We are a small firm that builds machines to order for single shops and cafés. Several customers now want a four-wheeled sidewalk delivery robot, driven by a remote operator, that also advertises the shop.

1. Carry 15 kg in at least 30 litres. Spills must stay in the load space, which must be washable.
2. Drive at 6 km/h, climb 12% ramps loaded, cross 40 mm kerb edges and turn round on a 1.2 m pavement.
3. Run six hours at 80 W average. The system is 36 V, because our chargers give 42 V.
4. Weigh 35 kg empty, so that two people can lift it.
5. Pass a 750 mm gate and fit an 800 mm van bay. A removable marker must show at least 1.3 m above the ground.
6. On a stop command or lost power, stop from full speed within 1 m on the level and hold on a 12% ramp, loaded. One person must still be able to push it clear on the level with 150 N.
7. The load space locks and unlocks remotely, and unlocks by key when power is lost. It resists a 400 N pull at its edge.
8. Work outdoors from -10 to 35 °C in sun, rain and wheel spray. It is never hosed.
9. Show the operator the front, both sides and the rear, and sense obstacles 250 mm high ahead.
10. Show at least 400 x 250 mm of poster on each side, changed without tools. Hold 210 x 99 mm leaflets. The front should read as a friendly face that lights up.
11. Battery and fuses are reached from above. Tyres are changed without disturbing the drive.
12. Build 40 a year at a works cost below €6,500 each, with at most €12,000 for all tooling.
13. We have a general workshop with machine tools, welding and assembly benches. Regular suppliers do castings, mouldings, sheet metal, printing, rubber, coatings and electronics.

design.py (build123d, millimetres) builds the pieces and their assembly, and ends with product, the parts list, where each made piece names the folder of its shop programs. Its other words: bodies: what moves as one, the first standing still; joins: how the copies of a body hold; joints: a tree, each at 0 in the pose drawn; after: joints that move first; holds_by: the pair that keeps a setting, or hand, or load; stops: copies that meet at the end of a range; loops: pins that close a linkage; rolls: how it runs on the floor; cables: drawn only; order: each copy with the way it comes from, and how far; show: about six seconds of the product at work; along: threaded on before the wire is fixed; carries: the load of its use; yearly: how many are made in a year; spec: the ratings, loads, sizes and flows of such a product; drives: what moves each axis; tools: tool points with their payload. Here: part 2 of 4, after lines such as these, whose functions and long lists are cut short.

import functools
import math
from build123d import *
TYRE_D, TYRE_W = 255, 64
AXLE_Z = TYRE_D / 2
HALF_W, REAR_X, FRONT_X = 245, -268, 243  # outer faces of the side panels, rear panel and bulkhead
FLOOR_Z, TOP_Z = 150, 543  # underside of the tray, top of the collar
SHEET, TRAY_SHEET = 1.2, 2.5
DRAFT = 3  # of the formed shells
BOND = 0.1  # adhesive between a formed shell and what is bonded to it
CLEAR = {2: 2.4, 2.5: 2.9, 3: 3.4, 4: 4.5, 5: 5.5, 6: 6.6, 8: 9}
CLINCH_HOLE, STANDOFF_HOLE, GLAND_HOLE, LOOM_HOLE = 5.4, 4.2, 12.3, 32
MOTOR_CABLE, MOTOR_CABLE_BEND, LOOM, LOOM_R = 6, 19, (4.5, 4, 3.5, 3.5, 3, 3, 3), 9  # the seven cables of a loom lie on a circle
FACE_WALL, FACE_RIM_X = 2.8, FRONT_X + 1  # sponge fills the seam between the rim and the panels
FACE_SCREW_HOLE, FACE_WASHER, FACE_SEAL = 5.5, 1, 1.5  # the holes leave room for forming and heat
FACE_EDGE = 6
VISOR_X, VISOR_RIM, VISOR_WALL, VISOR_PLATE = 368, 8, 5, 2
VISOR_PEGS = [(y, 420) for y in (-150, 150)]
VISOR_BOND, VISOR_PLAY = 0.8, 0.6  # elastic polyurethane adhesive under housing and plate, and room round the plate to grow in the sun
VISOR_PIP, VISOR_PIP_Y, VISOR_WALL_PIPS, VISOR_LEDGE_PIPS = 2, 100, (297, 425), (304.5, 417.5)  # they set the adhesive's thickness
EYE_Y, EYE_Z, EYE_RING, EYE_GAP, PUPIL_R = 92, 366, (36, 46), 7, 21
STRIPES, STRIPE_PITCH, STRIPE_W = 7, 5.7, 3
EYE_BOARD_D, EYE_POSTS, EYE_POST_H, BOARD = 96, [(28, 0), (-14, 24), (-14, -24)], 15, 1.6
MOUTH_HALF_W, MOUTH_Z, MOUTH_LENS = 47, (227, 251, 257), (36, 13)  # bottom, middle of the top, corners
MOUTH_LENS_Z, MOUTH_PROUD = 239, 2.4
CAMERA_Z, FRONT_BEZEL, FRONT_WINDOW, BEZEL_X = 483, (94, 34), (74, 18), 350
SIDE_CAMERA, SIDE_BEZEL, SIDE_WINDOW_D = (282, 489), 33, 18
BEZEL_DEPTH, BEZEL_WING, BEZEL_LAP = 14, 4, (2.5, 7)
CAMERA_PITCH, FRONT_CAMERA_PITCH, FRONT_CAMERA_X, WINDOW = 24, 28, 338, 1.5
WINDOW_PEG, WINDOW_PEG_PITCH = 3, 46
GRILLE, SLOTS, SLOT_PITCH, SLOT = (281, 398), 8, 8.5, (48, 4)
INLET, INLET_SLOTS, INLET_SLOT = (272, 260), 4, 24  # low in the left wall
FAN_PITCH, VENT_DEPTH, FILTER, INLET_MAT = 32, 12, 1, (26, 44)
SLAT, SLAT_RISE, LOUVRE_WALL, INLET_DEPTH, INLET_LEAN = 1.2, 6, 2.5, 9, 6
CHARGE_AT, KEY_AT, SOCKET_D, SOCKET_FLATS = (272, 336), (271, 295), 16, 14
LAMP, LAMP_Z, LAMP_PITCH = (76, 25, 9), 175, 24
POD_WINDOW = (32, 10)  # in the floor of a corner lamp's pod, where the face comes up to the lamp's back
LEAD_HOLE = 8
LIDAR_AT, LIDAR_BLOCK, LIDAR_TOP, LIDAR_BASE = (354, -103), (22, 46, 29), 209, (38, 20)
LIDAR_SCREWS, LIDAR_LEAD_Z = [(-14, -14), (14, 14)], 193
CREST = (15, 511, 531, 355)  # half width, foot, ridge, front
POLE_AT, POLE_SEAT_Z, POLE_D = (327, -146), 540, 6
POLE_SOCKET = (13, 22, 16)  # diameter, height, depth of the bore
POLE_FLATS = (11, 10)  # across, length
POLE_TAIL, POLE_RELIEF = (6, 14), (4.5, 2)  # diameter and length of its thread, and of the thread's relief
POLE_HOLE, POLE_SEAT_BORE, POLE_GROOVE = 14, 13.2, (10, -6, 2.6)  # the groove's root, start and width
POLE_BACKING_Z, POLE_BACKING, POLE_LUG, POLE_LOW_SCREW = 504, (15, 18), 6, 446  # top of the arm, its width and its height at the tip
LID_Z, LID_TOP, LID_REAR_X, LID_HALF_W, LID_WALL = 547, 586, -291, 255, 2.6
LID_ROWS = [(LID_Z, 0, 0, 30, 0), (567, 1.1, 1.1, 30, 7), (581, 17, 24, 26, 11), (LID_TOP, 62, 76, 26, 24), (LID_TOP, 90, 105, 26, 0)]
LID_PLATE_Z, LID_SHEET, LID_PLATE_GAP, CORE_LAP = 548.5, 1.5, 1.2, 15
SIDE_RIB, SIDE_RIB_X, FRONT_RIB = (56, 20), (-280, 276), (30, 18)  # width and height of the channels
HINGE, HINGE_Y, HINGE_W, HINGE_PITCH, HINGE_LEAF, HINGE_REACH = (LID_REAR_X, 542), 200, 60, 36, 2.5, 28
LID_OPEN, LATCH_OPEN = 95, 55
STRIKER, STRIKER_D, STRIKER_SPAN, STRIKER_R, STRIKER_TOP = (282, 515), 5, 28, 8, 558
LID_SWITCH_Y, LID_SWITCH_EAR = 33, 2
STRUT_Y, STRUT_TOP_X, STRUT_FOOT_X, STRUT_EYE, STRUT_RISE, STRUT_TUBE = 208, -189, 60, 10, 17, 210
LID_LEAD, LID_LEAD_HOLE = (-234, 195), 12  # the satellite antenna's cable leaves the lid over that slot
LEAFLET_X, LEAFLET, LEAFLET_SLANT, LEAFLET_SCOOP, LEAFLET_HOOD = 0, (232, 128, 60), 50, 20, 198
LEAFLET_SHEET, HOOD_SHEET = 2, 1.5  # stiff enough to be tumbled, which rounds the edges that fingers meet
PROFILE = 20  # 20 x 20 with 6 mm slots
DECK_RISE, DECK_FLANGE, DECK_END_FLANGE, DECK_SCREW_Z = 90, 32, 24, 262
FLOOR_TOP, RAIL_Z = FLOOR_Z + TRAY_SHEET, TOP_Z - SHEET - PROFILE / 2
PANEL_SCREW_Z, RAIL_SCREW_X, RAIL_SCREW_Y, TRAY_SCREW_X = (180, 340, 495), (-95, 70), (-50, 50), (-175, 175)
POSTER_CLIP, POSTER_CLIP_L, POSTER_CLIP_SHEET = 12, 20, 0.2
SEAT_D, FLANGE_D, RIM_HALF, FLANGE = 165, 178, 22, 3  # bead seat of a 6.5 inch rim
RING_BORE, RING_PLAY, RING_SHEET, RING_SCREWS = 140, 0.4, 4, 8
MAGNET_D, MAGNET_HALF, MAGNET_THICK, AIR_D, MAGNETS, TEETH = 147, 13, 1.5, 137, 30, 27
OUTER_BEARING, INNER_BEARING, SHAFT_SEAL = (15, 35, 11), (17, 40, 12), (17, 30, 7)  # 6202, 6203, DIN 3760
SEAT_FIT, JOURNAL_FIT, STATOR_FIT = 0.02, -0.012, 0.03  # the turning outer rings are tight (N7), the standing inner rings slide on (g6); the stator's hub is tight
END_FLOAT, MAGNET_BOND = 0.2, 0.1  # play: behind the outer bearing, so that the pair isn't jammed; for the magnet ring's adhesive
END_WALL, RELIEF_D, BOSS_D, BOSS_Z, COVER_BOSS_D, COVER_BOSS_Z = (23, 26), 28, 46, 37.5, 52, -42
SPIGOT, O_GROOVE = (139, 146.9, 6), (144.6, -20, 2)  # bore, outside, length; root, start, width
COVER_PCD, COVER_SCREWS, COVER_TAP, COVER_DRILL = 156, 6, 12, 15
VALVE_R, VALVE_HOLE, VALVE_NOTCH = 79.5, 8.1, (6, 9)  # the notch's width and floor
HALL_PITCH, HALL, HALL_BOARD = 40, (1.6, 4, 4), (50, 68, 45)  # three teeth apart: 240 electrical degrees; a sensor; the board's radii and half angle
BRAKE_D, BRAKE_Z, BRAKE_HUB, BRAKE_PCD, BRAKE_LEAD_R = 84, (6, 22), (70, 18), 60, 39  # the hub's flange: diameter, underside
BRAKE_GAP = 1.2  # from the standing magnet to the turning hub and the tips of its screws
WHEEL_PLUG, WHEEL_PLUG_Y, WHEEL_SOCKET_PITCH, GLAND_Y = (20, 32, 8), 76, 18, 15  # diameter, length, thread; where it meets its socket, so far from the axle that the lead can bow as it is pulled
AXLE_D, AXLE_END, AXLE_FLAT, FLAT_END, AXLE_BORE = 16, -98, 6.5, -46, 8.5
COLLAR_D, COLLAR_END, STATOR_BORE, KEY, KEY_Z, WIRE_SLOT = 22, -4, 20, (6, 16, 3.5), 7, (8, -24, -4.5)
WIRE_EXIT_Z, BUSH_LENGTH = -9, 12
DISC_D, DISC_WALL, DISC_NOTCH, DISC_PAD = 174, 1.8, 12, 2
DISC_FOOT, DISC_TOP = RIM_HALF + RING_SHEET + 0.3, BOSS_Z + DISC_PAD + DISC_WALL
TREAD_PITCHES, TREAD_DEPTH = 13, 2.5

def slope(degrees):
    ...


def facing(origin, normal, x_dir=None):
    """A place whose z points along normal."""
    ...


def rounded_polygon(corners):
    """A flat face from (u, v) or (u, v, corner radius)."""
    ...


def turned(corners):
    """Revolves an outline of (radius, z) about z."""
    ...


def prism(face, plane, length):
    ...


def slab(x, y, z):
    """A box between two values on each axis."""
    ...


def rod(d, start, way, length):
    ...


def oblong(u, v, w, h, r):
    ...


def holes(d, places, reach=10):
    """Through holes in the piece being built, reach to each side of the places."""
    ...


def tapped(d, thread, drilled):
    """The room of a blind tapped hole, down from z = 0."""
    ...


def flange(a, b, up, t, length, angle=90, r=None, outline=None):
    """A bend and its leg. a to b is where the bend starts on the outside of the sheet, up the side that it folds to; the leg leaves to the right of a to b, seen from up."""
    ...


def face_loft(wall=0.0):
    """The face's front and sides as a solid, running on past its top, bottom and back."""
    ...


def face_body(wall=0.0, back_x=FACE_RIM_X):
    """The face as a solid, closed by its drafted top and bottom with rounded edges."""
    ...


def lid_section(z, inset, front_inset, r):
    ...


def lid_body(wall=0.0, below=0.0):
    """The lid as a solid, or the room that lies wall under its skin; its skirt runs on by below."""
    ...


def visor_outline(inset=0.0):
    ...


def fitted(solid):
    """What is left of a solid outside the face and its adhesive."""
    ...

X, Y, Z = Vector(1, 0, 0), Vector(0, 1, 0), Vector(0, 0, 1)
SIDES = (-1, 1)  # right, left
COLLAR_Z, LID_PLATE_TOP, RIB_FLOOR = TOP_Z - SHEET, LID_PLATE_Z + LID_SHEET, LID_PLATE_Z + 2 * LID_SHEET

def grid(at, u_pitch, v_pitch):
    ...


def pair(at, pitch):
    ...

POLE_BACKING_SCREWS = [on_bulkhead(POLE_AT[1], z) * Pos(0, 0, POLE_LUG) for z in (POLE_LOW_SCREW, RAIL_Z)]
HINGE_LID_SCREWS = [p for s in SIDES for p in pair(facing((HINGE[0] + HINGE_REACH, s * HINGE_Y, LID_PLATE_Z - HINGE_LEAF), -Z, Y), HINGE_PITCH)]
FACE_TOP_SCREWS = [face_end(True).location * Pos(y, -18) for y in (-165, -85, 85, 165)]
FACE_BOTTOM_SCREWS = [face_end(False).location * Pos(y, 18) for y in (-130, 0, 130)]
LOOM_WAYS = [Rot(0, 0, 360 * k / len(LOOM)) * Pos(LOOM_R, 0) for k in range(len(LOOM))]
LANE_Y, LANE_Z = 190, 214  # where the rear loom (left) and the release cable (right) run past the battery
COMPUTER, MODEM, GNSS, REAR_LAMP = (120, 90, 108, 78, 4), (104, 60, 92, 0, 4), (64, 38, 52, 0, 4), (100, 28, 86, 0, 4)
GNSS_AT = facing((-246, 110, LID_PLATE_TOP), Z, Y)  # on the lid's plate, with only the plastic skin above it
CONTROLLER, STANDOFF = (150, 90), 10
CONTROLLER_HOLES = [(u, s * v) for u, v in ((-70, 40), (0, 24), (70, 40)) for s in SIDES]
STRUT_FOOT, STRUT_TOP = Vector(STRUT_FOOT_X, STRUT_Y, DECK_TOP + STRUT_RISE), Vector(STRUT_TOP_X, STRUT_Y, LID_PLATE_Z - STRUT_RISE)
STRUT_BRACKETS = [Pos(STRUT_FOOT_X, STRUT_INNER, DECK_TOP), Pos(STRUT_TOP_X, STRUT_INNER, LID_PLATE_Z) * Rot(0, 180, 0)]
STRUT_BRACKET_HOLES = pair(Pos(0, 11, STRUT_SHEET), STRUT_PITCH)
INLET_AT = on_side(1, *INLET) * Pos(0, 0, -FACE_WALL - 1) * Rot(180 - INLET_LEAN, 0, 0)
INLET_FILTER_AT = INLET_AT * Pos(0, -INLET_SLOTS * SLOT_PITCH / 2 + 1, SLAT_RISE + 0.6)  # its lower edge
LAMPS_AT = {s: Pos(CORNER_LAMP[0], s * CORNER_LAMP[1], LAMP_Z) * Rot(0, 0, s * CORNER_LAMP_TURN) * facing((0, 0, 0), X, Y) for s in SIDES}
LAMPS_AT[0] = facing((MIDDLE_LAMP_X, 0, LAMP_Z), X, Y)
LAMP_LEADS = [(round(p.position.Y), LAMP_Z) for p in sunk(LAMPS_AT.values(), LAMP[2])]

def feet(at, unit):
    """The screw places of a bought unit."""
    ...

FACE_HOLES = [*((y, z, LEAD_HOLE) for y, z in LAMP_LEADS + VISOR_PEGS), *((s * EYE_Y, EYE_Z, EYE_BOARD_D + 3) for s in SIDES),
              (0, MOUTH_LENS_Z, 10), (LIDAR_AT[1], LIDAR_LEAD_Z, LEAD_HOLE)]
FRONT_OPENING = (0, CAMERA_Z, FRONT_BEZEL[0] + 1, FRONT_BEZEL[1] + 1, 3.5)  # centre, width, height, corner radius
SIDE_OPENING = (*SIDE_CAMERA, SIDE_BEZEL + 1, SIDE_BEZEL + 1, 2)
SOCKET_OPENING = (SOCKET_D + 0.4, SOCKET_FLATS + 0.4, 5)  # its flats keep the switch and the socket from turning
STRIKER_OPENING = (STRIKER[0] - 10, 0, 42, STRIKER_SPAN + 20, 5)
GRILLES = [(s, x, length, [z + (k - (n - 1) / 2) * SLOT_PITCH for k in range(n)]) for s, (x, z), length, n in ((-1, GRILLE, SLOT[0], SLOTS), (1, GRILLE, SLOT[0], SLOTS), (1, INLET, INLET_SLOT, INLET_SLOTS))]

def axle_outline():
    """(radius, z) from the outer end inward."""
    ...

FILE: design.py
def make_axle():
    """Hollow for the motor's cable; flat, wire slot and keyway all face +x"""
    outline, bore = axle_outline(), AXLE_BORE / 2
    with BuildPart() as axle:
        add(turned([(0, outline[0][1]), *outline, (bore, AXLE_END), (bore, WIRE_SLOT[2]), (0, WIRE_SLOT[2] + bore / slope(70))]))
        add(slab((AXLE_FLAT, AXLE_D), (-AXLE_D, AXLE_D), (AXLE_END - 1, FLAT_END)), mode=Mode.SUBTRACT)
        with BuildSketch(Plane.YZ.offset(STATOR_BORE / 2 - KEY[2])):
            with Locations((0, KEY_Z)):
                SlotOverall(KEY[1], KEY[0], rotation=90)  # DIN 6885 A
        extrude(amount=KEY[0], mode=Mode.SUBTRACT)
        with BuildSketch(Plane.YZ):
            with Locations((0, sum(WIRE_SLOT[1:]) / 2)):
                SlotOverall(WIRE_SLOT[2] - WIRE_SLOT[1], WIRE_SLOT[0], rotation=90)
        extrude(amount=COLLAR_D, mode=Mode.SUBTRACT)
    return axle.part


def bolt_circle(pcd, count):
    """Places that lie half a pitch off +x."""
    return [(pcd / 2 * math.cos(a), pcd / 2 * math.sin(a)) for a in (math.radians((k + 0.5) * 360 / count) for k in range(count))]


COVER_HOLES, RING_HOLES, BRAKE_HOLES = bolt_circle(COVER_PCD, COVER_SCREWS), bolt_circle(COVER_PCD, RING_SCREWS), bolt_circle(BRAKE_PCD, 3)
RING_TOP = RIM_HALF + RING_SHEET


def shell_outlines():
    """(radius, z) of the outer face from the boss down, of the rim from the open end, and of the bore from the open end."""
    seat, pilot, bore, bearing, floor = SEAT_D / 2, RING_BORE / 2, MAGNET_D / 2, (OUTER_BEARING[1] - SEAT_FIT) / 2, END_WALL[0] + OUTER_BEARING[2]
    face = [(BOSS_D / 2 - 1, BOSS_Z), (BOSS_D / 2, BOSS_Z - 1), (BOSS_D / 2, END_WALL[1] + 3), (BOSS_D / 2 + 3, END_WALL[1]), (pilot - 0.5, END_WALL[1]),
            (pilot, END_WALL[1] - 0.5), (pilot, RIM_HALF), (seat - 1, RIM_HALF), (seat, RIM_HALF - 1)]
    rim = [(seat - 1, -RIM_HALF), (seat, -RIM_HALF + 1)]
    inside = [(bore + 0.6, -RIM_HALF), (bore, -RIM_HALF + 1.5), (bore, MAGNET_HALF), (bore - 2, MAGNET_HALF), (bore - 2, END_WALL[0] - 6), (bore - 8, END_WALL[0]), (bearing + 0.5, END_WALL[0]),
              (bearing, END_WALL[0] + 0.5), (bearing, floor), (RELIEF_D / 2, floor), (RELIEF_D / 2, floor + 1)]
    return face, rim, inside


def make_rotor_shell():
    """Rim bed and motor housing in one, with a blind seat for the outer bearing. The valve's foot fills the short notch at the bed's edge"""
    face, rim, inside = shell_outlines()
    with BuildPart() as shell:
        add(turned([(0, BOSS_Z), *face, *rim[::-1], *inside, (0, inside[-1][1])]))
        with BuildSketch(Plane.XY.offset(VALVE_NOTCH[1])):
            with Locations((VALVE_R + 5, 0)):
                SlotCenterToCenter(10, VALVE_NOTCH[0])
        extrude(amount=RIM_HALF, mode=Mode.SUBTRACT)
        with Locations(*(facing((x, y, -RIM_HALF), -Z) for x, y in COVER_HOLES), *(Pos(x, y, RIM_HALF) for x, y in RING_HOLES)):
            add(tapped(4, COVER_TAP, COVER_DRILL), mode=Mode.SUBTRACT)
        holes(CLEAR[4], [(x, y, END_WALL[1]) for x, y in BRAKE_HOLES], 5)
    return shell.part


def make_rim_ring():
    """The rim's outer flange: with it unscrewed, tyre and tube slide off while the motor stays shut and on the robot"""
    with BuildPart() as flange_ring:
        with BuildSketch():
            Circle(FLANGE_D / 2)
            Circle((RING_BORE + RING_PLAY) / 2, mode=Mode.SUBTRACT)
        extrude(amount=RING_SHEET)
        holes(CLEAR[4], RING_HOLES)
        holes(VALVE_HOLE, [(VALVE_R, 0)])
    return flange_ring.part


def cover_outlines():
    """(radius, z) of the outer face from the boss up, of the spigot side from its end, and of the bore from the spigot's end."""
    lip, back, end, seat, floor = FLANGE_D / 2, -RIM_HALF - FLANGE, SPIGOT[2] - RIM_HALF, (INNER_BEARING[1] - SEAT_FIT) / 2, -RIM_HALF - INNER_BEARING[2]
    face = [(COVER_BOSS_D / 2 - 1, COVER_BOSS_Z), (COVER_BOSS_D / 2, COVER_BOSS_Z + 1), (COVER_BOSS_D / 2, back - 6), (COVER_BOSS_D / 2 + 6, back), (lip - 0.5, back), (lip, back + 0.5)]
    spigot = [(SPIGOT[1] / 2 - 0.5, end), (SPIGOT[1] / 2, end - 0.5), (SPIGOT[1] / 2, -RIM_HALF), (lip - 1, -RIM_HALF), (lip, -RIM_HALF - 1)]
    inside = [(SPIGOT[0] / 2, end), (SPIGOT[0] / 2, -RIM_HALF), (seat + 0.5, -RIM_HALF), (seat, -RIM_HALF - 0.5), (seat, floor), (SHAFT_SEAL[1] / 2, floor),
              (SHAFT_SEAL[1] / 2, COVER_BOSS_Z + 0.6), (SHAFT_SEAL[1] / 2 + 0.6, COVER_BOSS_Z)]
    return face, spigot, inside


def make_motor_cover():
    """Carries the inner bearing and the seal, and is the rim's inner flange."""
    face, spigot, inside = cover_outlines()
    root, start, width = O_GROOVE
    with BuildPart() as cover:
        add(turned([*face, *spigot[::-1], *inside]))
        add(turned([(root / 2, start), (MAGNET_D / 2, start), (MAGNET_D / 2, start + width), (root / 2, start + width)]), mode=Mode.SUBTRACT)
        holes(CLEAR[4], [(x, y, -RIM_HALF) for x, y in COVER_HOLES], FLANGE + 1)
    return cover.part


def disc_body(wall=0.0, below=0.0):
    """The disc as a solid, or the room under it: a drafted skirt, a round shoulder, a low dome and a flat middle."""
    rim, foot, top, flat = DISC_D / 2 - wall, DISC_FOOT, DISC_TOP - wall, BOSS_D / 2 + 1
    dome, skirt = 270 - wall, 6
    edge = rim - skirt * slope(DRAFT)
    crest = lambda r: (r, top - dome + math.sqrt(dome ** 2 - (r - flat) ** 2))
    with BuildPart() as body:
        with BuildSketch(Plane.XZ) as section:
            with BuildLine():
                Polyline((flat, top), (0, top), (0, foot - below), (rim + below * slope(DRAFT), foot - below), crest(edge))
                ThreePointArc(crest(edge), crest((edge + flat) / 2), (flat, top))
            make_face()
            fillet(section.vertices().sort_by_distance((*crest(edge), 0))[0], 4 - wall)
        revolve(axis=Axis.Z)
    return body.part


def make_wheel_disc():
    with BuildPart() as disc:
        add(disc_body())
        add(disc_body(DISC_WALL, 1), mode=Mode.SUBTRACT)
        with BuildSketch():
            with Locations((VALVE_R + 10, 0)):
                SlotCenterToCenter(20, DISC_NOTCH)
        extrude(amount=DISC_TOP, mode=Mode.SUBTRACT)
    return disc.part


# ================================================================ face
def make_face_shell():
    with BuildPart() as shell:
        add(face_body())
        add(face_body(FACE_WALL, FRONT_X - 8), mode=Mode.SUBTRACT)
        openings = [prism(oblong(*FRONT_OPENING), Plane.YZ.offset(FRONT_CAMERA_X), 40), prism(oblong(*STRIKER_OPENING), Plane.XY.offset(TOP_Z - 15), 20)]
        openings += [rod(d, (FRONT_X + 30, y, z), X, 100) for y, z, d in FACE_HOLES]
        for s in SIDES:
            wall = Plane.XZ.offset(-s * (HALF_W - 4) - 6)
            openings.append(prism(oblong(*SIDE_OPENING), wall, 12))
            openings += [prism(oblong(x, z, length, SLOT[1], SLOT[1] / 2 - 0.01), wall, 12) for side, x, length, heights in GRILLES if side == s for z in heights]
        openings += [prism(oblong(x, z, *SOCKET_OPENING), Plane.XZ.offset(HALF_W), -10) for x, z in (CHARGE_AT, KEY_AT)]
        openings.append(rod(POLE_HOLE, (*POLE_AT, CREST[1] - 1), Z, 30))
        add(openings, mode=Mode.SUBTRACT)
        holes(FACE_SCREW_HOLE, FACE_TOP_SCREWS + FACE_BOTTOM_SCREWS, 5)
    return shell.part


def make_face_seal():
    """Sponge behind the top and the sides of the rim, squeezed from 1.5 to 1; the bottom stays open as a drain"""
    height, middle, top_web, side_web = TOP_Z - FLOOR_Z, (TOP_Z + FLOOR_Z) / 2, 3, 7
    with BuildPart() as seal:
        with BuildSketch(Plane.YZ.offset(FRONT_X)):
            add(oblong(0, middle, 2 * HALF_W, height, FACE_EDGE))
            add(oblong(0, middle, 2 * (HALF_W - side_web), height - 2 * top_web, FACE_EDGE), mode=Mode.SUBTRACT)
            with Locations((0, FLOOR_Z)):
                Rectangle(2 * HALF_W + 2, 20, mode=Mode.SUBTRACT)
        extrude(amount=FACE_SEAL)
    return seal.part


def make_visor_housing():
    """Its sharp rim can't be formed with the face, so it is a piece of its own"""
    front = Plane.YZ.offset(VISOR_X)
    with BuildPart() as housing:
        add(prism(visor_outline(), front, -50))
        fillet(housing.faces().sort_by(Axis.X)[-1].edges(), 2)
        add(prism(visor_outline(VISOR_RIM), front, -VISOR_PLATE - VISOR_BOND), mode=Mode.SUBTRACT)
        add(prism(visor_outline(VISOR_RIM + 4), front, -60), mode=Mode.SUBTRACT)
        add(prism(visor_outline(VISOR_WALL), front.offset(-5), -60), mode=Mode.SUBTRACT)
        add([rod(LEAD_HOLE + 4, (VISOR_X - 4, y, z), -X, 40) & prism(visor_outline(1), front, -50) for y, z in VISOR_PEGS])
        add(face_loft(-VISOR_BOND), mode=Mode.SUBTRACT)
        add([fitted(rod(VISOR_PIP, (VISOR_X - 5, s * VISOR_PIP_Y, z), -X, 26)) for s in SIDES for z in VISOR_WALL_PIPS])
        add([rod(VISOR_PIP, (VISOR_X - VISOR_PLATE, s * VISOR_PIP_Y, z), -X, VISOR_BOND) for s in SIDES for z in VISOR_LEDGE_PIPS])
        add([rod(LEAD_HOLE - 1.2, (VISOR_X - 5, y, z), -X, 26) for y, z in VISOR_PEGS])  # pegs that locate it on the face
    return housing.part


def eye_windows(play=0.0):
    """The two arcs and the stripes of one eye, about its centre."""
    with BuildSketch() as eye:
        width, middle = EYE_RING[1] - EYE_RING[0], sum(EYE_RING) / 2
        start = math.degrees(math.asin((EYE_GAP + width) / 2 / middle))
        for turn in (0, 180):
            with BuildLine(mode=Mode.PRIVATE) as path:
                CenterArc((0, 0), middle, turn + start, 180 - 2 * start)
            SlotArc(path.edges()[0], width - 2 * play)
        for v in ((k - (STRIPES - 1) / 2) * STRIPE_PITCH for k in range(STRIPES)):
            with Locations((0, v)):
                SlotOverall(round(2 * math.sqrt(PUPIL_R ** 2 - v ** 2)) - 2 * play, STRIPE_W - 2 * play)
    return eye.sketch


def make_visor_plate():
    with BuildPart() as plate:
        with BuildSketch():
            add(visor_outline(VISOR_RIM + VISOR_PLAY))
            with Locations(*((s * EYE_Y, EYE_Z) for s in SIDES)):
                add(eye_windows(), mode=Mode.SUBTRACT)
        extrude(amount=VISOR_PLATE)
    return plate.part


DIFFUSER = 1.5


def make_eye_diffuser():
    """Its arcs and stripes fill the plate's windows; its posts hold the LED board far enough back for an even glow."""
    with BuildPart() as diffuser:
        Cylinder(EYE_BOARD_D / 2, DIFFUSER, align=(Align.CENTER, Align.CENTER, Align.MAX))
        extrude(eye_windows(0.25), VISOR_PLATE, dir=Z)
        with Locations(*((u, v, -DIFFUSER) for u, v in EYE_POSTS)):
            Cylinder(2.8, EYE_POST_H, align=(Align.CENTER, Align.CENTER, Align.MAX))
        holes(1.7, [(u, v, -DIFFUSER - EYE_POST_H) for u, v in EYE_POSTS], 7)
    return diffuser.part


def make_eye_board():
    """Lights one eye"""
    with BuildPart() as board:
        with BuildSketch():
            Circle(EYE_BOARD_D / 2)
            with Locations(*EYE_POSTS):
                Circle(1.2, mode=Mode.SUBTRACT)
        extrude(amount=BOARD)
    return board.part


def make_controller_board():
    """Watchdog, self-holding stop relay, the latch's H-bridge and the switches for contactor, lamps and eyes"""
    with BuildPart() as board:
        with BuildSketch():
            Rectangle(*CONTROLLER)
            with Locations(*CONTROLLER_HOLES):
                Circle(1.6, mode=Mode.SUBTRACT)
        extrude(amount=BOARD)
    return board.part


def mouth_window(play=0.0):
    with BuildSketch(Plane.YZ.offset(FRONT_X + 60)) as window:
        with Locations((0, MOUTH_LENS_Z)):
            Ellipse(MOUTH_LENS[0] / 2 - play, MOUTH_LENS[1] / 2 - play)
    return window.sketch


def make_mouth():
    (low, middle, high), w = MOUTH_Z, MOUTH_HALF_W
    with BuildPart() as mouth:
        with BuildSketch(Plane.YZ.offset(FRONT_X + 60)) as smile:
            with BuildLine():
                ThreePointArc((-w - 3, high + 1), (0, low), (w + 3, high + 1))
                ThreePointArc((w + 3, high + 1), (0, middle), (-w - 3, high + 1))
            make_face()
            fillet(smile.vertices(), 2.5)
        extrude(amount=60)
        extrude(mouth_window(), 60, mode=Mode.SUBTRACT)
        add(face_loft(-BOND - MOUTH_PROUD), mode=Mode.INTERSECT)
        add(face_loft(-BOND), mode=Mode.SUBTRACT)
    return mouth.part


MOUTH_LED_X = 329


def make_mouth_lens():
    """Lit from behind while the robot speaks."""
    with BuildPart() as lens:
        extrude(mouth_window(0.3), 60)
        add(face_loft(-BOND - MOUTH_PROUD), mode=Mode.INTERSECT)
        add(face_loft(-BOND), mode=Mode.SUBTRACT)
        add(rod(8.6, (MOUTH_LED_X + 1, 0, MOUTH_LENS_Z), X, 9.4))  # socket for the LED
        add(rod(5.2, (MOUTH_LED_X, 0, MOUTH_LENS_Z), X, 9), mode=Mode.SUBTRACT)
    return lens.part


def make_front_bezel():
    """Set back in the camera band's opening, and bonded behind it by two wings."""
    front = Plane.YZ.offset(BEZEL_X)
    with BuildPart() as bezel:
        add(prism(oblong(0, CAMERA_Z, FRONT_BEZEL[0] + 26, FRONT_BEZEL[1] + 6, 4), front, -6))
        add(face_loft(FACE_WALL + BOND), mode=Mode.INTERSECT)
        add(prism(oblong(0, CAMERA_Z, *FRONT_BEZEL, 3), front, -6))
        add(prism(oblong(0, CAMERA_Z, FRONT_WINDOW[0] + 0.6, FRONT_WINDOW[1] + 0.6, 3.3), front, -WINDOW - 0.5), mode=Mode.SUBTRACT)
        posts = grid(facing((FRONT_CAMERA_X, 0, CAMERA_Z), X, Y), FRONT_CAMERA_PITCH, FRONT_CAMERA_PITCH)
        with Locations(*posts):
            Cylinder(2.8, BEZEL_X - FRONT_CAMERA_X - 5, align=(Align.CENTER, Align.CENTER, Align.MIN))
        holes(1.7, posts, 8)
        with Locations(facing((BEZEL_X - WINDOW - 0.5, 0, CAMERA_Z), X)):
            CounterBoreHole(7.3, 8.2, 2)  # an O-ring seals the lens
        with Locations(*pair(facing((BEZEL_X - WINDOW - 0.5, 0, CAMERA_Z), X, Y), WINDOW_PEG_PITCH)):
            Cylinder(WINDOW_PEG / 2, WINDOW, align=(Align.CENTER, Align.CENTER, Align.MIN))  # pegs that locate the window
    return bezel.part


def make_front_window():
    with BuildPart() as window:
        with BuildSketch():
            RectangleRounded(*FRONT_WINDOW, 3)
            Circle(7.2, mode=Mode.SUBTRACT)  # the lens stands in it
            with GridLocations(WINDOW_PEG_PITCH, 1, 2, 1):
                Circle(WINDOW_PEG / 2 + 0.25, mode=Mode.SUBTRACT)
        extrude(amount=WINDOW)
    return window.part


CAMERA_SCREWS = [Pos(-CAMERA_PITCH / 2, s * CAMERA_PITCH / 2) for s in SIDES]


def camera_bezel(wall):
    """Flush in an opening of a wall this thick, and sealed behind it by a flange that is bonded all round."""
    back = wall + BEZEL_WING
    with BuildPart() as bezel:
        add(prism(oblong(0, 0, SIDE_BEZEL, SIDE_BEZEL, 1.5), Plane.XY, -back))
        add(prism(oblong(0, 0, *(SIDE_BEZEL + 2 * lap for lap in BEZEL_LAP), 3), Plane.XY.offset(-wall), -BEZEL_WING))
        with Locations(*grid(Pos(0, 0, -back), CAMERA_PITCH, CAMERA_PITCH)):
            Cylinder(2.8, BEZEL_DEPTH - back, align=(Align.CENTER, Align.CENTER, Align.MAX))
        CounterBoreHole(7.5, SIDE_WINDOW_D / 2 + 0.3, WINDOW)
        holes(CLEAR[2], CAMERA_SCREWS, BEZEL_DEPTH + 1)
    return bezel.part


def make_side_bezel():
    return camera_bezel(FACE_WALL + BOND)


def make_rear_bezel():
    return camera_bezel(SHEET)


def make_camera_window():
    with BuildPart() as window:
        with BuildSketch():
            Circle(SIDE_WINDOW_D / 2)
        extrude(amount=WINDOW)
    return window.part


def louvre(length, count, depth, back=0):
    """A frame behind a grille, y up and z inward. A slat rises behind each slot; the lowest has none, so that what gets past runs out there."""
    sills = [(k - (count - 1) / 2) * SLOT_PITCH - SLOT[1] / 2 for k in range(count)]
    low, high, under = sills[0], sills[-1] + SLAT_RISE + 2.5, SLAT * math.sqrt(2)
    with BuildPart() as frame:
        add(prism(oblong(0, (low + high) / 2, length + 2 * LOUVRE_WALL, high - low + 2 * LOUVRE_WALL, 4), Plane.XY, depth))
        add(prism(oblong(0, (low + high) / 2, length, high - low, 2), Plane.XY, depth - back), mode=Mode.SUBTRACT)
        with BuildSketch(Plane.YZ):
            with Locations(*((sill, 0) for sill in sills[1:])):
                Polygon((-under, 0), (0, 0), (SLAT_RISE, SLAT_RISE), (SLAT_RISE - under, SLAT_RISE), align=None)
        extrude(amount=length / 2 + 1, both=True)
    return frame.part


def make_vent_frame():
    """A louvre bonded behind a grille; carries the speaker on the right, and the filter and the outlet fan on the left"""
    with BuildPart() as frame:
        add(louvre(SLOT[0], SLOTS, VENT_DEPTH, 2))
        with Locations(*grid(Pos(0, 0, VENT_DEPTH), FAN_PITCH, FAN_PITCH)):
            Cylinder(3.2, VENT_DEPTH, align=(Align.CENTER, Align.CENTER, Align.MAX))
        holes(37, [Pos(0, 0, VENT_DEPTH)], 2)
        holes(2.3, grid(Pos(0, 0, VENT_DEPTH), FAN_PITCH, FAN_PITCH), VENT_DEPTH - 2)
    return frame.part


def make_inlet_louvre():
    """Bonded behind the air inlet, against the front tyre's spray; the filter slides into its back from above"""
    with BuildPart() as frame:
        add(INLET_AT * louvre(INLET_SLOT, INLET_SLOTS, INLET_DEPTH))
        add(INLET_FILTER_AT * slab((-INLET_MAT[0] / 2 - 0.2, INLET_MAT[0] / 2 + 0.2), (0, INLET_MAT[1]), (-0.2, FILTER + 0.2)), mode=Mode.SUBTRACT)
        add(face_loft(FACE_WALL + BOND), mode=Mode.INTERSECT)
    return frame.part


def lamp_pod(side):
    """Seats one lamp on the receding skirt."""
    front, (y, z) = Plane(LAMPS_AT[side]), LAMP_LEADS[list(LAMPS_AT).index(side)]
    width, height, r = LAMP[0] + 0.6, LAMP[1] + 0.6, 4.3
    with BuildPart() as pod:
        add(prism(oblong(0, 0, LAMP[0] + 3.6, LAMP[1] + 3.6, 5.8), front.offset(-3), -32))
        add(prism(oblong(0, 0, width, height, r), front, -LAMP[2]), mode=Mode.SUBTRACT)
        if side:
            add(prism(oblong(side * (width - POD_WINDOW[0]) / 2, (height - POD_WINDOW[1]) / 2, *POD_WINDOW, r), front, -35), mode=Mode.SUBTRACT)
        add(rod(LEAD_HOLE, (FRONT_X, y, z), X, 110), mode=Mode.SUBTRACT)
        add(fitted(pod.part), mode=Mode.REPLACE)
    return pod.part


def make_right_lamp_pod():
    return lamp_pod(-1)


def make_left_lamp_pod():
    with BuildPart() as pod:
        add(make_right_lamp_pod())
        mirror(about=Plane.XZ, mode=Mode.REPLACE)
    return pod.part


def make_middle_lamp_pod():
    return lamp_pod(0)


LIDAR_FLOOR = LIDAR_TOP - LIDAR_BASE[1]
LIDAR_SCREW_Z = LIDAR_FLOOR - 3


def make_lidar_block():
    (x, y), (ahead, width, height) = LIDAR_AT, LIDAR_BLOCK
    with BuildPart() as block:
        add(slab((x - 60, x + ahead), (y - width / 2, y + width / 2), (LIDAR_TOP - height, LIDAR_TOP)))
        fillet(block.faces().sort_by(Axis.X)[-1].edges(), 1.5)
        add(prism(oblong(x, y, LIDAR_BASE[0] + 0.8, LIDAR_BASE[0] + 0.8, 3), Plane.XY.offset(LIDAR_FLOOR), height), mode=Mode.SUBTRACT)
        add(rod(LEAD_HOLE, (x, y, LIDAR_LEAD_Z + 1), -X, 60), mode=Mode.SUBTRACT)
        with Locations(*(facing((x + u, y + v, LIDAR_TOP - height), -Z) for u, v in LIDAR_SCREWS)):
            CounterBoreHole(CLEAR[2.5] / 2, 3, LIDAR_SCREW_Z - LIDAR_TOP + height, 12)
        add(rod(4, (x - LIDAR_BASE[0] / 2, y + 10, LIDAR_FLOOR + 3), -Z, height), mode=Mode.SUBTRACT)  # drain
        add(fitted(block.part), mode=Mode.REPLACE)
    return block.part


def make_brow_crest():
    """Too sharp to be formed with the face, so it is bonded on"""
    half, foot, ridge, front = CREST
    with BuildPart() as crest:
        for x, low in ((front, foot), (front - 30, foot - 6)):
            with BuildSketch(Plane.YZ.offset(x)):
                add(rounded_polygon([(-half - foot + low, low), (half + foot - low, low), (0, ridge + 2 + foot - low, 2)]))
        loft()
        add(slab((front - 40, front + 1), (-40, 40), (foot - 10, foot + 2)), mode=Mode.SUBTRACT)
        add(fitted(crest.part), mode=Mode.REPLACE)
    return crest.part


def make_pole_seat():
    """A cone that seals round the socket. It would lock the face on its tool, so it is bonded on"""
    with BuildPart() as seat:
        with Locations((*POLE_AT, POLE_SEAT_Z)):
            add(turned([(0, 0), (9, 0, 1), (12, -26), (0, -26)]))
        add(fitted(seat.part), mode=Mode.REPLACE)
        with Locations((*POLE_AT, POLE_SEAT_Z)):
            CounterSinkHole(POLE_SEAT_BORE / 2, POLE_SEAT_BORE / 2 + 0.4, 30, 60)
    return seat.part


POLE_THREAD_AT = Pos(*POLE_AT, POLE_BACKING_Z)


def make_pole_backing():
    """An arm from the front rail and the bulkhead, on whose tip the pole's socket stands: the face takes none of the pole's load"""
    (width, height), top, lug, tip = POLE_BACKING, POLE_BACKING_Z, FRONT_X + POLE_LUG, POLE_AT[0] + 6
    low, high = POLE_LOW_SCREW - 7, RAIL_Z + 5
    with BuildPart() as backing:
        with BuildSketch(Plane.XZ.offset(-POLE_AT[1])):
            add(rounded_polygon([(FRONT_X, low), (lug, low), (lug, low + 15, 3), (tip - 16, top - height, 8), (tip, top - height), (tip, top), (lug + 14, top, 8), (lug, top + 16, 8), (lug, high), (FRONT_X, high)]))
        extrude(amount=width / 2, both=True)
        holes(CLEAR[4], POLE_BACKING_SCREWS, POLE_LUG + 1)
        holes(POLE_TAIL[0], [POLE_THREAD_AT], height + 1)
    return backing.part


POLE_FOOT = POLE_BACKING_Z - POLE_SEAT_Z


def socket_tail():
    """(radius, z) from the end of the thread up to the sleeve."""
    r, end, sleeve = POLE_TAIL[0] / 2, POLE_FOOT - POLE_TAIL[1], POLE_SOCKET[0] / 2
    return [(r - 0.7, end), (r, end + 0.7), (r, POLE_FOOT), (sleeve - 0.5, POLE_FOOT), (sleeve, POLE_FOOT + 0.5)]

def make_pole_socket():
    """Passes through the brow and screws into the backing; it is taken out before the face comes off."""
    (d, h, depth), (root, start, width), bore, tail = POLE_SOCKET, POLE_GROOVE, POLE_D / 2 + 0.05, socket_tail()
    with BuildPart() as socket:
        add(turned([(0, tail[0][1]), *tail, (d / 2, h - 1), (d / 2 - 1, h), (bore + 0.5, h), (bore, h - 0.5), (bore, h - depth), (0, h - depth - bore / slope(70))]))
        add([ring(root, d + 1, start, start + width), ring(POLE_RELIEF[0], d, POLE_FOOT - POLE_RELIEF[1], POLE_FOOT)], mode=Mode.SUBTRACT)
        add([slab((-d, d), (s * POLE_FLATS[0] / 2, s * d), (h - POLE_FLATS[1], h)) for s in SIDES], mode=Mode.SUBTRACT)
    return socket.part


# ================================================================ lid
def make_lid_skin():
    with BuildPart() as skin:
        add(lid_body())
        add(lid_body(LID_WALL, 8), mode=Mode.SUBTRACT)
    return skin.part


STRIKER_LEGS = [Pos(STRIKER[0], s * STRIKER_SPAN / 2, LID_PLATE_Z) for s in SIDES]
STRUT_TOP_SCREWS = [STRUT_BRACKETS[1] * p for p in STRUT_BRACKET_HOLES]
LID_CORE = (370, 310, LID_TOP - LID_WALL - LID_PLATE_TOP)


def make_lid_plate():
    """Bears on the seal and is the satellite antenna's ground plane; three ribs stiffen it, and the core closes its middle"""
    gap = LID_WALL + LID_PLATE_GAP
    with BuildPart() as plate:
        add(Face(lid_section(LID_PLATE_Z, gap, gap, LID_ROWS[0][3] - gap)))
        extrude(amount=LID_SHEET, dir=Z)
        add(prism(oblong(0, 0, *(size - 2 * CORE_LAP for size in LID_CORE[:2]), 20), Plane.XY.offset(LID_PLATE_Z), LID_SHEET), mode=Mode.SUBTRACT)
        holes(CLEAR[4], HINGE_LID_SCREWS + STRUT_TOP_SCREWS)
        holes(CLINCH_HOLE, feet(GNSS_AT, GNSS))
        holes(CLEAR[5], STRIKER_LEGS)
        holes(LID_LEAD_HOLE, [(*LID_LEAD, LID_PLATE_Z)])
    return plate.part


def rib(x0, x1, width, height):
    """A channel along x that stands on z = 0, open upward."""
    t, half = LID_SHEET, width / 2 - 2 * LID_SHEET
    return slab((x0, x1), (-half, half), (0, t)).fuse(flange((x0, -half, 0), (x1, -half, 0), Z, t, height - 2 * t), flange((x1, half, 0), (x0, half, 0), Z, t, height - 2 * t))


def make_side_rib():
    """Runs from a hinge past the strut's bracket to the lid's front, and holds their nuts; both sides take the same"""
    to_rib = Pos(0, -HINGE_Y, -LID_PLATE_TOP)
    with BuildPart() as channel:
        add(rib(*SIDE_RIB_X, *SIDE_RIB))
        holes(CLINCH_HOLE, [to_rib * p for p in HINGE_LID_SCREWS[2:] + STRUT_TOP_SCREWS])
        holes(LID_LEAD_HOLE, [to_rib * Pos(*LID_LEAD, LID_PLATE_TOP)])
    return channel.part


def make_front_rib():
    """Spreads the striker's pull to the side ribs"""
    half = HINGE_Y - SIDE_RIB[0] / 2 - 0.5
    with BuildPart() as channel:
        add(rib(-half, half, *FRONT_RIB))
        holes(CLEAR[5], pair(Pos(), STRIKER_SPAN))
    return channel.part


def make_lid_core():
    """Insulates the lid and bonds its two skins"""
    with BuildPart() as core:
        Box(*LID_CORE, align=(Align.CENTER, Align.CENTER, Align.MIN))
    return core.part


STRIKER_LEG, STRIKER_THREAD = STRIKER_TOP - STRIKER[1], 16


def make_striker():
    """A U-bolt whose bar the claw hooks over"""
    half = STRIKER_SPAN / 2
    with BuildPart() as striker:
        with BuildLine() as path:
            FilletPolyline((0, -half, STRIKER_LEG), (0, -half, 0), (0, half, 0), (0, half, STRIKER_LEG), radius=STRIKER_R)
        with BuildSketch(Plane((0, -half, STRIKER_LEG))):
            Circle(STRIKER_D / 2)
        sweep(path=path.line)
    return striker.part


def make_leaflet_tray():
    """Open at the front, where its wall leans out and is scooped for the fingers."""
    (length, width, height), t = LEAFLET, LEAFLET_SHEET
    lean = math.degrees(math.atan2(height, LEAFLET_SLANT))
    half, rear, front, leg = width / 2 - 2 * t, 2 * t, length - 2 * t * slope(lean / 2), height - 2 * t
    span, rise, inset = front - rear - 2, math.hypot(height, LEAFLET_SLANT) - 2 * t * slope(lean / 2), 1
    with BuildPart() as tray:
        add(slab((rear, front), (-half, half), (0, t)))
        ahead = [(0, 0), (span, 0), (span + LEAFLET_SLANT + 2, leg, 1), (0, leg, 1)]
        add(flange((rear + inset, -half, 0), (front - inset, -half, 0), Z, t, 0, outline=rounded_polygon(ahead)))
        add(flange((front - inset, half, 0), (rear + inset, half, 0), Z, t, 0, outline=rounded_polygon([(span - c[0], *c[1:]) for c in ahead])))
        add(flange((rear, half - inset, 0), (rear, inset - half, 0), Z, t, leg - t - 0.5))
        wide = 2 * (half - inset)
        with BuildSketch(mode=Mode.PRIVATE) as wall:
            with BuildLine():
                Polyline((3, rise), (0, rise), (0, 0), (wide, 0), (wide, rise), (wide - 3, rise))
                ThreePointArc((wide - 3, rise), (wide / 2, rise - LEAFLET_SCOOP), (3, rise))
            make_face()
        add(flange((front, inset - half, 0), (front, half - inset, 0), Z, t, 0, lean, outline=wall.face()))
    return tray.part


def make_leaflet_hood():
    """Keeps the rain off the leaflets; its skirts are bonded inside the tray's walls."""
    (_, width, height), t = LEAFLET, HOOD_SHEET
    half, rear = width / 2 - LEAFLET_SHEET - 2 * t - 0.1, LEAFLET_SHEET + 0.5
    with BuildPart() as hood:
        add(slab((rear, LEAFLET_HOOD), (-half, half), (height - t, height)))
        add(flange((LEAFLET_HOOD, -half, height), (rear, -half, height), -Z, t, 12))
        add(flange((rear, half, height), (LEAFLET_HOOD, half, height), -Z, t, 12))
    return hood.part


# ================================================================ bought parts
HEADS = {"ISO7380": {4: (7.6, 2.2, 2.5), 5: (9.5, 2.75, 3)}, "ISO4762": {2: (3.8, 2, 1.5), 2.5: (4.5, 2.5, 2), 4: (7, 4, 3), 5: (8.5, 5, 4), 6: (10, 6, 5), 8: (13, 8, 6)},
         "ISO7045": {3: (5.6, 2.4, 2)}, "TAPPING": {2.2: (4, 1.6, 1.3), 2.9: (5.6, 2.4, 2)}}


def hexagon(across_flats, z0, z1):
    return prism(Face(Wire.make_polygon([Vector(across_flats / math.sqrt(3), 0).rotate(Axis.Z, 60 * k) for k in range(6)])), Plane.XY.offset(z0), z1 - z0)


def ring(bore, outside, z0, z1):
    return turned([(bore / 2, z0), (outside / 2, z0), (outside / 2, z1), (bore / 2, z1)])


@functools.cache
def make_screw(standard, d, length):
    across, high, key = HEADS[standard][d]
    head = [(across / 2, 0), (across / 2, high * 0.9), (across * 0.45, high)] if standard == "ISO4762" else [(across / 2, 0), (across / 2, high * 0.15), (across * 0.45, high * 0.4), (across * 0.22, high)]
    with BuildPart() as screw:
        add(turned([(0, -length), (d * 0.39, -length), (d / 2, d * 0.12 - length), (d / 2, 0), *head, (0, high)]))
        add(hexagon(key, high * 0.45, high + 1), mode=Mode.SUBTRACT)
    return screw.part


def make_clinch_nut():
    return turned([(2, -0.9), (CLINCH_HOLE / 2, -0.9), (CLINCH_HOLE / 2, 0), (3.95, 0), (3.95, 2), (2, 2)])


def make_strut_nut():
    return hexagon(10, 0, 5.2).fuse(rod(9, (0, 0, 0), Z, 7)).cut(rod(6, (0, 0, -1), Z, 8))


def make_thin_nut():
    return hexagon(8, 0, 2.7).cut(rod(5, (0, 0, -1), Z, 5))


def make_slot_nut():
    """z = 0 is the profile's face; the slot runs along x. A sprung ball bears on the slot's floor and keeps the nut where it is set."""
    section = [(-2.9, -0.4), (2.9, -0.4), (2.9, -1.8), (5, -1.8), (5, -3.4), (3.2, -5.2), (-3.2, -5.2), (-5, -3.4), (-5, -1.8), (-2.9, -1.8)]
    with BuildPart() as nut:
        add(prism(rounded_polygon(section), Plane.YZ.offset(-5), 10))
        with Locations((3.5, 0, -4.9)):
            Sphere(1.2)
        holes(4, [Pos()])
    return nut.part


CUBE_WALL, SPACER_TAP = 2.5, 10


def make_deck_spacer():
    return hexagon(8, 0, DECK_RISE).cut(rod(4, (0, 0, 0), Z, SPACER_TAP), rod(4, (0, 0, DECK_RISE), -Z, SPACER_TAP))


def make_corner_cube():
    """Screwed to three profiles, on its -x, -y and -z faces."""
    with BuildPart() as cube:
        Box(PROFILE, PROFILE, PROFILE)
        with Locations(*(facing(way * PROFILE / 2, way) for way in (X, Y, Z))):
            CounterBoreHole(CLEAR[5] / 2, 5.2, PROFILE - CUBE_WALL)
    return cube.part


def make_loom_grommet():
    """Pushed in from +z until its bead springs out under the sheet; its membrane grips each cable, which goes in through a slit with its plug on."""
    a, bead, rim, top = LOOM_HOLE / 2, LOOM_HOLE / 2 + 0.6, LOOM_HOLE / 2 + 2, SHEET + 1.5
    with BuildPart() as grommet:
        add(turned([(0, SHEET), (a - 2, SHEET), (a - 2, -2), (a, -2), (bead, -0.5), (bead, 0), (a, 0), (a, SHEET), (rim, SHEET), (rim, top), (0, top)]))
        for d, way in zip(LOOM, LOOM_WAYS):
            holes(d, [way])
            add(way * slab((0, rim), (-0.1, 0.1), (-3, top + 1)), mode=Mode.SUBTRACT)
    return grommet.part


def make_cable_gland():
    with BuildPart() as gland:
        add(turned([(0, -8), (6, -8), (6, 5.5), (8.4, 5.5), (8.4, 16), (6, 22), (0, 22)]))
        add(hexagon(15, 0, 3.5))
        holes(MOTOR_CABLE, [Pos()], 23)
    return gland.part


def make_axle_sleeve():
    """Covers the motor's cable from the stator through the axle's slot and bore."""
    r = MOTOR_CABLE_BEND
    with BuildPart() as sleeve:
        with BuildLine(Plane.XZ) as path:
            CenterArc((r, WIRE_EXIT_Z - r), r, 90, 90)
            Line((0, WIRE_EXIT_Z - r), (0, AXLE_END + BUSH_LENGTH))
        with BuildSketch(Plane((r, 0, WIRE_EXIT_Z), z_dir=-X)):
            Circle(MOTOR_CABLE / 2 + 0.8)
            Circle(MOTOR_CABLE / 2 + 0.2, mode=Mode.SUBTRACT)
        sweep(path=path.line)
    return sleeve.part


def make_axle_bush():
    """Shuts the axle's bore round the cable, and is squeezed in it by a sixth of its wall."""
    bore, outside = MOTOR_CABLE / 2, AXLE_BORE / 2 + 0.25
    return turned([(bore, AXLE_END - 2), (6, AXLE_END - 2), (6, AXLE_END), (outside, AXLE_END), (outside, AXLE_END + BUSH_LENGTH), (bore, AXLE_END + BUSH_LENGTH)])


def make_wire_saddle():
    rise = LANE_Z - FLOOR_TOP
    with BuildPart() as saddle:
        add(prism(oblong(0, 0, 20, 20, 2), Plane.XY, 2))
        add(rod(5, (0, 0, 0), Z, rise - 4))
        add(prism(oblong(0, rise, 25, 10, 3).cut(oblong(0, rise, 22, 7, 2)).face(), Plane.YZ.offset(-2.5), 5))
    return saddle.part


def make_bearing_ring(size, outer):
    bore, outside, width = size
    split_d = bore + 0.32 * (outside - bore)
    a, b = ((split_d + 0.2) / 2, outside / 2) if outer else (bore / 2, split_d / 2)
    r = 0.6
    return turned([(a, 0), (b, 0, r), (b, width, r), (a, width)] if outer else [(a, 0, r), (b, 0), (b, width), (a, width, r)])


def make_shaft_seal():
    bore, outside, width = SHAFT_SEAL
    return turned([(bore / 2, 3), (bore / 2 + 1.5, 0), (outside / 2 + 0.1, 0), (outside / 2 + 0.1, width), (outside / 2 - 1.5, width), (outside / 2 - 1.5, 1.5), (bore / 2 + 2.5, 1.5), (bore / 2 + 2, 5.5), (bore / 2, 5)])


def make_o_ring(seat, cord=1.5):
    return Solid.make_torus((seat + cord) / 2, cord / 2)


def make_lid_grommet():
    """Split, for the plate and the rib; pushed in from +z."""
    a, top = LID_LEAD_HOLE / 2, 2 * LID_SHEET
    return turned([(1.5, -1.5), (a, -1.5), (a + 0.6, -0.5), (a + 0.6, 0), (a, 0), (a, top), (a + 2, top), (a + 2, top + 1.5), (1.5, top + 1.5)]).cut(slab((0, 10), (-0.1, 0.1), (-2, 6)))


def make_poster_clip():
    """Lies along x under one of the panel's screws; its wings, drawn unsprung, press on the backs of the frame's barbs, and their knees ride over them both ways."""
    half = [(5.6, 0), (5.6, 0.55), (8.6, 3.55), (8.1, 4.4), (7.95, 4.3), (8.35, 3.6), (5.4, 0.65), (5.4, POSTER_CLIP_SHEET)]
    with BuildPart() as clip:
        add(prism(rounded_polygon(half + [(-u, v) for u, v in half[::-1]]), Plane.YZ.offset(-POSTER_CLIP_L / 2), POSTER_CLIP_L))
        with BuildSketch():
            SlotCenterToCenter(2.6, 4.2, rotation=90)
        extrude(amount=1, mode=Mode.SUBTRACT)
    return clip.part


def make_security_screw():
    return make_screw("ISO7380", 4, 8).fuse(rod(1, (0, 0, 0.5), Z, 1.6))


def make_fan_filter():
    with BuildPart() as mat:
        add(prism(oblong(0, 0, 40, 40, 3), Plane.XY, FILTER))
        holes(3.3, grid(Pos(), FAN_PITCH, FAN_PITCH))
    return mat.part


def make_inlet_filter():
    return prism(oblong(0, INLET_MAT[1] / 2, *INLET_MAT, 1), Plane.XY, FILTER)


def make_lid_switch():
    """Its ear lies at the origin, its reed under the lid's magnet."""
    middle = LID_SWITCH_Y - RAIL_SCREW_Y[1]
    with BuildPart() as switch:
        add(prism(oblong(-10, 0, 32, 10, 2), Plane.XY, LID_SWITCH_EAR))
        add(prism(oblong(middle, 0, 22, 10, 1), Plane.XY, 9))
        holes(CLEAR[4], [Pos()])
    return switch.part


WHEEL_SOCKET_HOLES = [(FLOOR_Z - AXLE_Z, s * WHEEL_SOCKET_PITCH / 2, -WHEEL_PLUG[1] / 2) for s in SIDES]


def make_wheel_socket():
    """Its mouth faces +z, its foot +x."""
    d, length, engaged = WHEEL_PLUG
    with BuildPart() as socket:
        add(turned([(0, -engaged - 1), (8, -engaged - 1), (8, 0), (d / 2, 0), (d / 2, 6 - length), (5, -length), (0, -length)]))
        add(slab((6, FLOOR_Z - AXLE_Z), (-14, 14), (-length / 2 - 5, 5 - length / 2)))
        holes(4, [facing(p, X) for p in WHEEL_SOCKET_HOLES], 9)
    return socket.part


def make_wheel_plug():
    d, length, engaged = WHEEL_PLUG
    return turned([(0, -engaged), (7.5, -engaged), (8, 0.5 - engaged), (8, 0), (d / 2, 0), (d / 2, 12), (7.5, 13), (7.5, length - 8), (4.5, length), (0, length)])


def make_key():
    with BuildPart() as key:
        with BuildSketch(Plane.YZ):
            SlotOverall(KEY[1], KEY[0], rotation=90)
        extrude(amount=KEY[0])
    return key.part


STACK_HALF, YOKE_R, TOOTH, COIL, STATOR_WEB = 12, (45, 49.5), 6, 4, (2, BRAKE_Z[0])
HALL_SENSORS = [Rot(0, 0, k * HALL_PITCH) * Pos(AIR_D / 2 - 0.5 - HALL[0], 0, -STACK_HALF) for k in (-1, 0, 1)]


def make_stator():
    """27 teeth on a pressed carrier with a keyed hub; three tooth tips are notched for the Hall sensors."""
    tip = AIR_D / 2 - 0.5
    with BuildPart() as stator:
        with BuildSketch(Plane.XY.offset(-STACK_HALF)):
            Circle(tip)
            Circle(tip - 3, mode=Mode.SUBTRACT)
            with PolarLocations(tip - 1.5, TEETH, 180 / TEETH):
                Rectangle(5, 2.5, mode=Mode.SUBTRACT)
            with PolarLocations((YOKE_R[0] + tip) / 2, TEETH):
                Rectangle(tip - YOKE_R[0] - 2, TOOTH)
            Circle(YOKE_R[1])
            Circle(YOKE_R[0], mode=Mode.SUBTRACT)
        extrude(amount=2 * STACK_HALF)
        add(turned([(STATOR_BORE / 2, COLLAR_END + 0.5), (STATOR_BORE / 2 + 0.5, COLLAR_END), (17, COLLAR_END), (17, STATOR_WEB[0]), *((YOKE_R[0] + 1, z) for z in STATOR_WEB), (17, STATOR_WEB[1]), (17, 17), (STATOR_BORE / 2, 17)]))
        add(slab((0, STATOR_BORE / 2 + 2.8), (-KEY[0] / 2, KEY[0] / 2), (-10, 20)), mode=Mode.SUBTRACT)
        with Locations(*HALL_SENSORS):
            Box(HALL[0] + 0.4, HALL[1], HALL[2], mode=Mode.SUBTRACT, align=(Align.MIN, Align.CENTER, Align.MIN))
        holes(CLEAR[4], BRAKE_HOLES)
        holes(4, [(BRAKE_LEAD_R, 0)])
    return stator.part


def make_winding():
    """One coil on each tooth, joined by the ring of phase leads."""
    start, length = YOKE_R[1] + 0.5, 14
    with BuildPart() as winding:
        coil = prism(oblong(0, 0, TOOTH + COIL, 2 * (STACK_HALF + COIL), 3).cut(Face.make_rect(TOOTH, 2 * STACK_HALF)), Plane.YZ.offset(start), length)
        with PolarLocations(0, TEETH):
            add(coil)
        add(ring(2 * start - 5, 2 * start + 5, -STACK_HALF - 3, -STACK_HALF - 1))
    return winding.part


def make_hall_board():
    """Lies on the coils' ends; its three sensors stand in the tooth tips, 0.5 from the magnets."""
    (inner, outer, half), top = HALL_BOARD, -STACK_HALF - COIL
    with BuildPart() as board:
        with BuildSketch(Plane.XY.offset(top)):
            Circle(outer)
            Circle(inner, mode=Mode.SUBTRACT)
            Polygon((0, 0), (outer, -outer * slope(half)), (outer, outer * slope(half)), align=None, mode=Mode.INTERSECT)
            with Locations((26, 0)):
                Rectangle(inner - 24, 18, align=(Align.MIN, Align.CENTER))
        extrude(amount=-BOARD)
        with Locations(*HALL_SENSORS):
            Box(*HALL, align=(Align.MIN, Align.CENTER, Align.MIN))
            Box(0.5, 3, COIL, align=(Align.MIN, Align.CENTER, Align.MAX))
        add(slab((26, 34), (-7, 7), (top, WIRE_EXIT_Z + 4)))  # terminal of the cable
    return board.part


def make_brake_magnet():
    """Coil, springs and armature, piloted on the stator's hub."""
    (low, high), flange_r, under = BRAKE_Z, BRAKE_HUB[0] / 2 + BRAKE_GAP, BRAKE_HUB[1] - BRAKE_GAP
    with BuildPart() as magnet:
        add(turned([(17.05, low + 0.5), (17.5, low), (BRAKE_D / 2, low), (BRAKE_D / 2, high), (flange_r, high), (flange_r, under), (21.2, under), (21.2, low + 5), (17.05, low + 5)]))
        holes(4, [(x, y, low) for x, y in BRAKE_HOLES], 8)
    return magnet.part


def make_brake_hub():
    """Splined into the friction disc, and screwed to the shell's end wall."""
    (d, under), low = BRAKE_HUB, BRAKE_Z[0] + 5 + BRAKE_GAP
    with BuildPart() as hub:
        add(turned([(18, low), (21, low), (21, under), (d / 2, under), (d / 2, END_WALL[0]), (18, END_WALL[0])]))
        holes(4, [(x, y, under) for x, y in BRAKE_HOLES])
    return hub.part


def make_magnet_ring():
    """30 magnets bonded in a steel ring."""
    with BuildPart() as rotor:
        with BuildSketch(Plane.XY.offset(-MAGNET_HALF)):
            Circle((MAGNET_D - MAGNET_BOND) / 2)
            Circle(AIR_D / 2, mode=Mode.SUBTRACT)
            with PolarLocations(AIR_D / 2, MAGNETS):
                Rectangle(2 * MAGNET_THICK, 1, mode=Mode.SUBTRACT)
        extrude(amount=2 * MAGNET_HALF)
        chamfer([e for e in rotor.edges().filter_by(GeomType.CIRCLE) if e.radius > MAGNET_D / 2 - 1], 0.5)
    return rotor.part


def casing(inset, bead=SEAT_D / 2):
    """The tyre's section as a face of (radius, z), or what lies inset under it."""
    crown, half, rim = AXLE_Z - inset, TYRE_W / 2 - inset, RIM_HALF - inset
    shoulder, heel = (crown - 9.5 + inset * 0.25, half - 3.5), (FLANGE_D / 2 + 1, rim)
    low = lambda p: (p[0], -p[1])
    with BuildSketch() as section:
        with BuildLine():
            Polyline(heel, (bead, rim), (bead, -rim), low(heel))
            ThreePointArc(low(heel), (109, -half), low(shoulder))
            ThreePointArc(low(shoulder), (crown, 0), shoulder)
            ThreePointArc(shoulder, (109, half), heel)
        make_face()
        fillet(section.vertices().group_by(Axis.X)[-1], 11 - inset)
    return section.face()


def spun(face):
    return Solid.revolve(Plane.XZ * face, 360, Axis.Z)


def make_tyre():
    """Long and short slanted grooves in turn, half a pitch apart on the two shoulders, with a zigzag between the long ones."""
    step, core = 360 / TREAD_PITCHES, spun(casing(TREAD_DEPTH))
    grooves = []
    for s in SIDES:
        for shift, a, b in ((0, (-17, 27), (17, 3.5)), (0.5, (-15, 26), (3, 13)), (0.3, (5, 1), (-6, -12))):
            line = Vector(b[0] - a[0], s * (b[1] - a[1]))
            across = Plane.YZ.offset(AXLE_Z - 18) * Pos((a[0] + b[0]) / 2, s * (a[1] + b[1]) / 2) * Rot(0, 0, math.degrees(math.atan2(line.Y, line.X)))
            cutter = prism(Face.make_rect(line.length, 3 if shift != 0.3 else 1.8), Plane(across), 20).cut(core)
            grooves += [cutter.rotate(Axis.Z, (k + shift + (s > 0) / 2) * step) for k in range(TREAD_PITCHES)]
    with BuildPart() as tyre:
        add(spun(casing(0)))
        add(spun(casing(5, SEAT_D / 2 - 1)), mode=Mode.SUBTRACT)
        add(grooves, mode=Mode.SUBTRACT)
    return tyre.part


def make_inner_tube():
    with BuildPart() as tube:
        add(spun(casing(5)))
        add(spun(casing(6.2, SEAT_D / 2 + 1.2)), mode=Mode.SUBTRACT)
        add(rod(5, (VALVE_R, 0, VALVE_NOTCH[1] + 3), X, 10), mode=Mode.SUBTRACT)
    return tube.part


def make_valve():
    """Angled Schrader valve, 8V1 thread; its foot closes the notch flush with the rim's bed."""
    half, low = VALVE_NOTCH[0] / 2 - 0.15, VALVE_NOTCH[1] + 0.1
    with BuildPart() as valve:
        with Locations((VALVE_R, 0)):
            add(turned([(0, low), (2.8, low), (2.8, 29), (3.85, 29), (3.85, 44), (3.2, 45), (0, 45)]))
        add(slab((VALVE_R, SEAT_D / 2 - 0.05), (-half, half), (low, RIM_HALF - 0.1)))
        add(rod(5, (VALVE_R, 0, VALVE_NOTCH[1] + 3), X, 4.2))
    return valve.part


def knuckles(spans):
    return [rod(8, (0, a, 0), Y, b - a) for a, b in spans]


def make_hinge_body_leaf():
    """Cranked; carries the two outer knuckles and the riveted pin; its origin is on the pin."""
    half, x, z = HINGE_W / 2, REAR_X - HINGE[0], RAIL_Z - HINGE[1]
    with BuildPart() as leaf:
        add(slab((x - HINGE_LEAF, x), (-half, half), (z - 10, 0)))
        add(slab((5, x), (-half, half), (-HINGE_LEAF, 0)))
        add([slab((0, 6), span, (-HINGE_LEAF, 0)) for span in ((-half, -15), (15, half))])
        add(knuckles([(-half, -15), (15, half)]))
        add(rod(4, (0, -half, 0), Y, HINGE_W))
        holes(CLEAR[4], [facing((x, s * HINGE_PITCH / 2, z), X) for s in SIDES], 3)
    return leaf.part


def make_hinge_lid_leaf():
    half, z = HINGE_W / 2, LID_PLATE_Z - HINGE[1]
    with BuildPart() as leaf:
        add(slab((5, HINGE_REACH + 6), (-half, half), (z - HINGE_LEAF, z)))
        add([slab((0, 9), (-14.9, 14.9), (4 - HINGE_LEAF, 4)), slab((5, 9), (-14.9, 14.9), (3, z))])
        add(knuckles([(-14.9, 14.9)]))
        add(rod(4.1, (0, -half, 0), Y, HINGE_W), mode=Mode.SUBTRACT)
        holes(CLEAR[4], [(HINGE_REACH, s * HINGE_PITCH / 2, z) for s in SIDES], 3)
    return leaf.part


HINGE_AT = Vector(HINGE[0], 0, HINGE[1])
STRUT_OPEN = (HINGE_AT + (STRUT_TOP - HINGE_AT).rotate(Axis.Y, -LID_OPEN) - STRUT_FOOT).length
STRUT_GLAND, STRUT_PISTON = 11, 8
STRUT_ROD = STRUT_OPEN - STRUT_TUBE + STRUT_GLAND + STRUT_PISTON  # the piston meets the gland when the lid is open


def strut_eye():
    return rod(15, (0, -STRUT_EYE / 2 + 0.15, 0), Y, STRUT_EYE - 0.3).cut(rod(8.1, (0, -10, 0), Y, 20))


def make_strut_tube():
    """From its eye along -z."""
    with BuildPart() as tube:
        add(strut_eye())
        add(turned([(0, -6), (3.5, -6), (3.5, -20), (7.5, -22), (7.5, -STRUT_TUBE), (3.05, -STRUT_TUBE), (3.05, STRUT_GLAND - STRUT_TUBE), (6.2, STRUT_GLAND - STRUT_TUBE), (6.2, -26), (0, -26)]))
    return tube.part
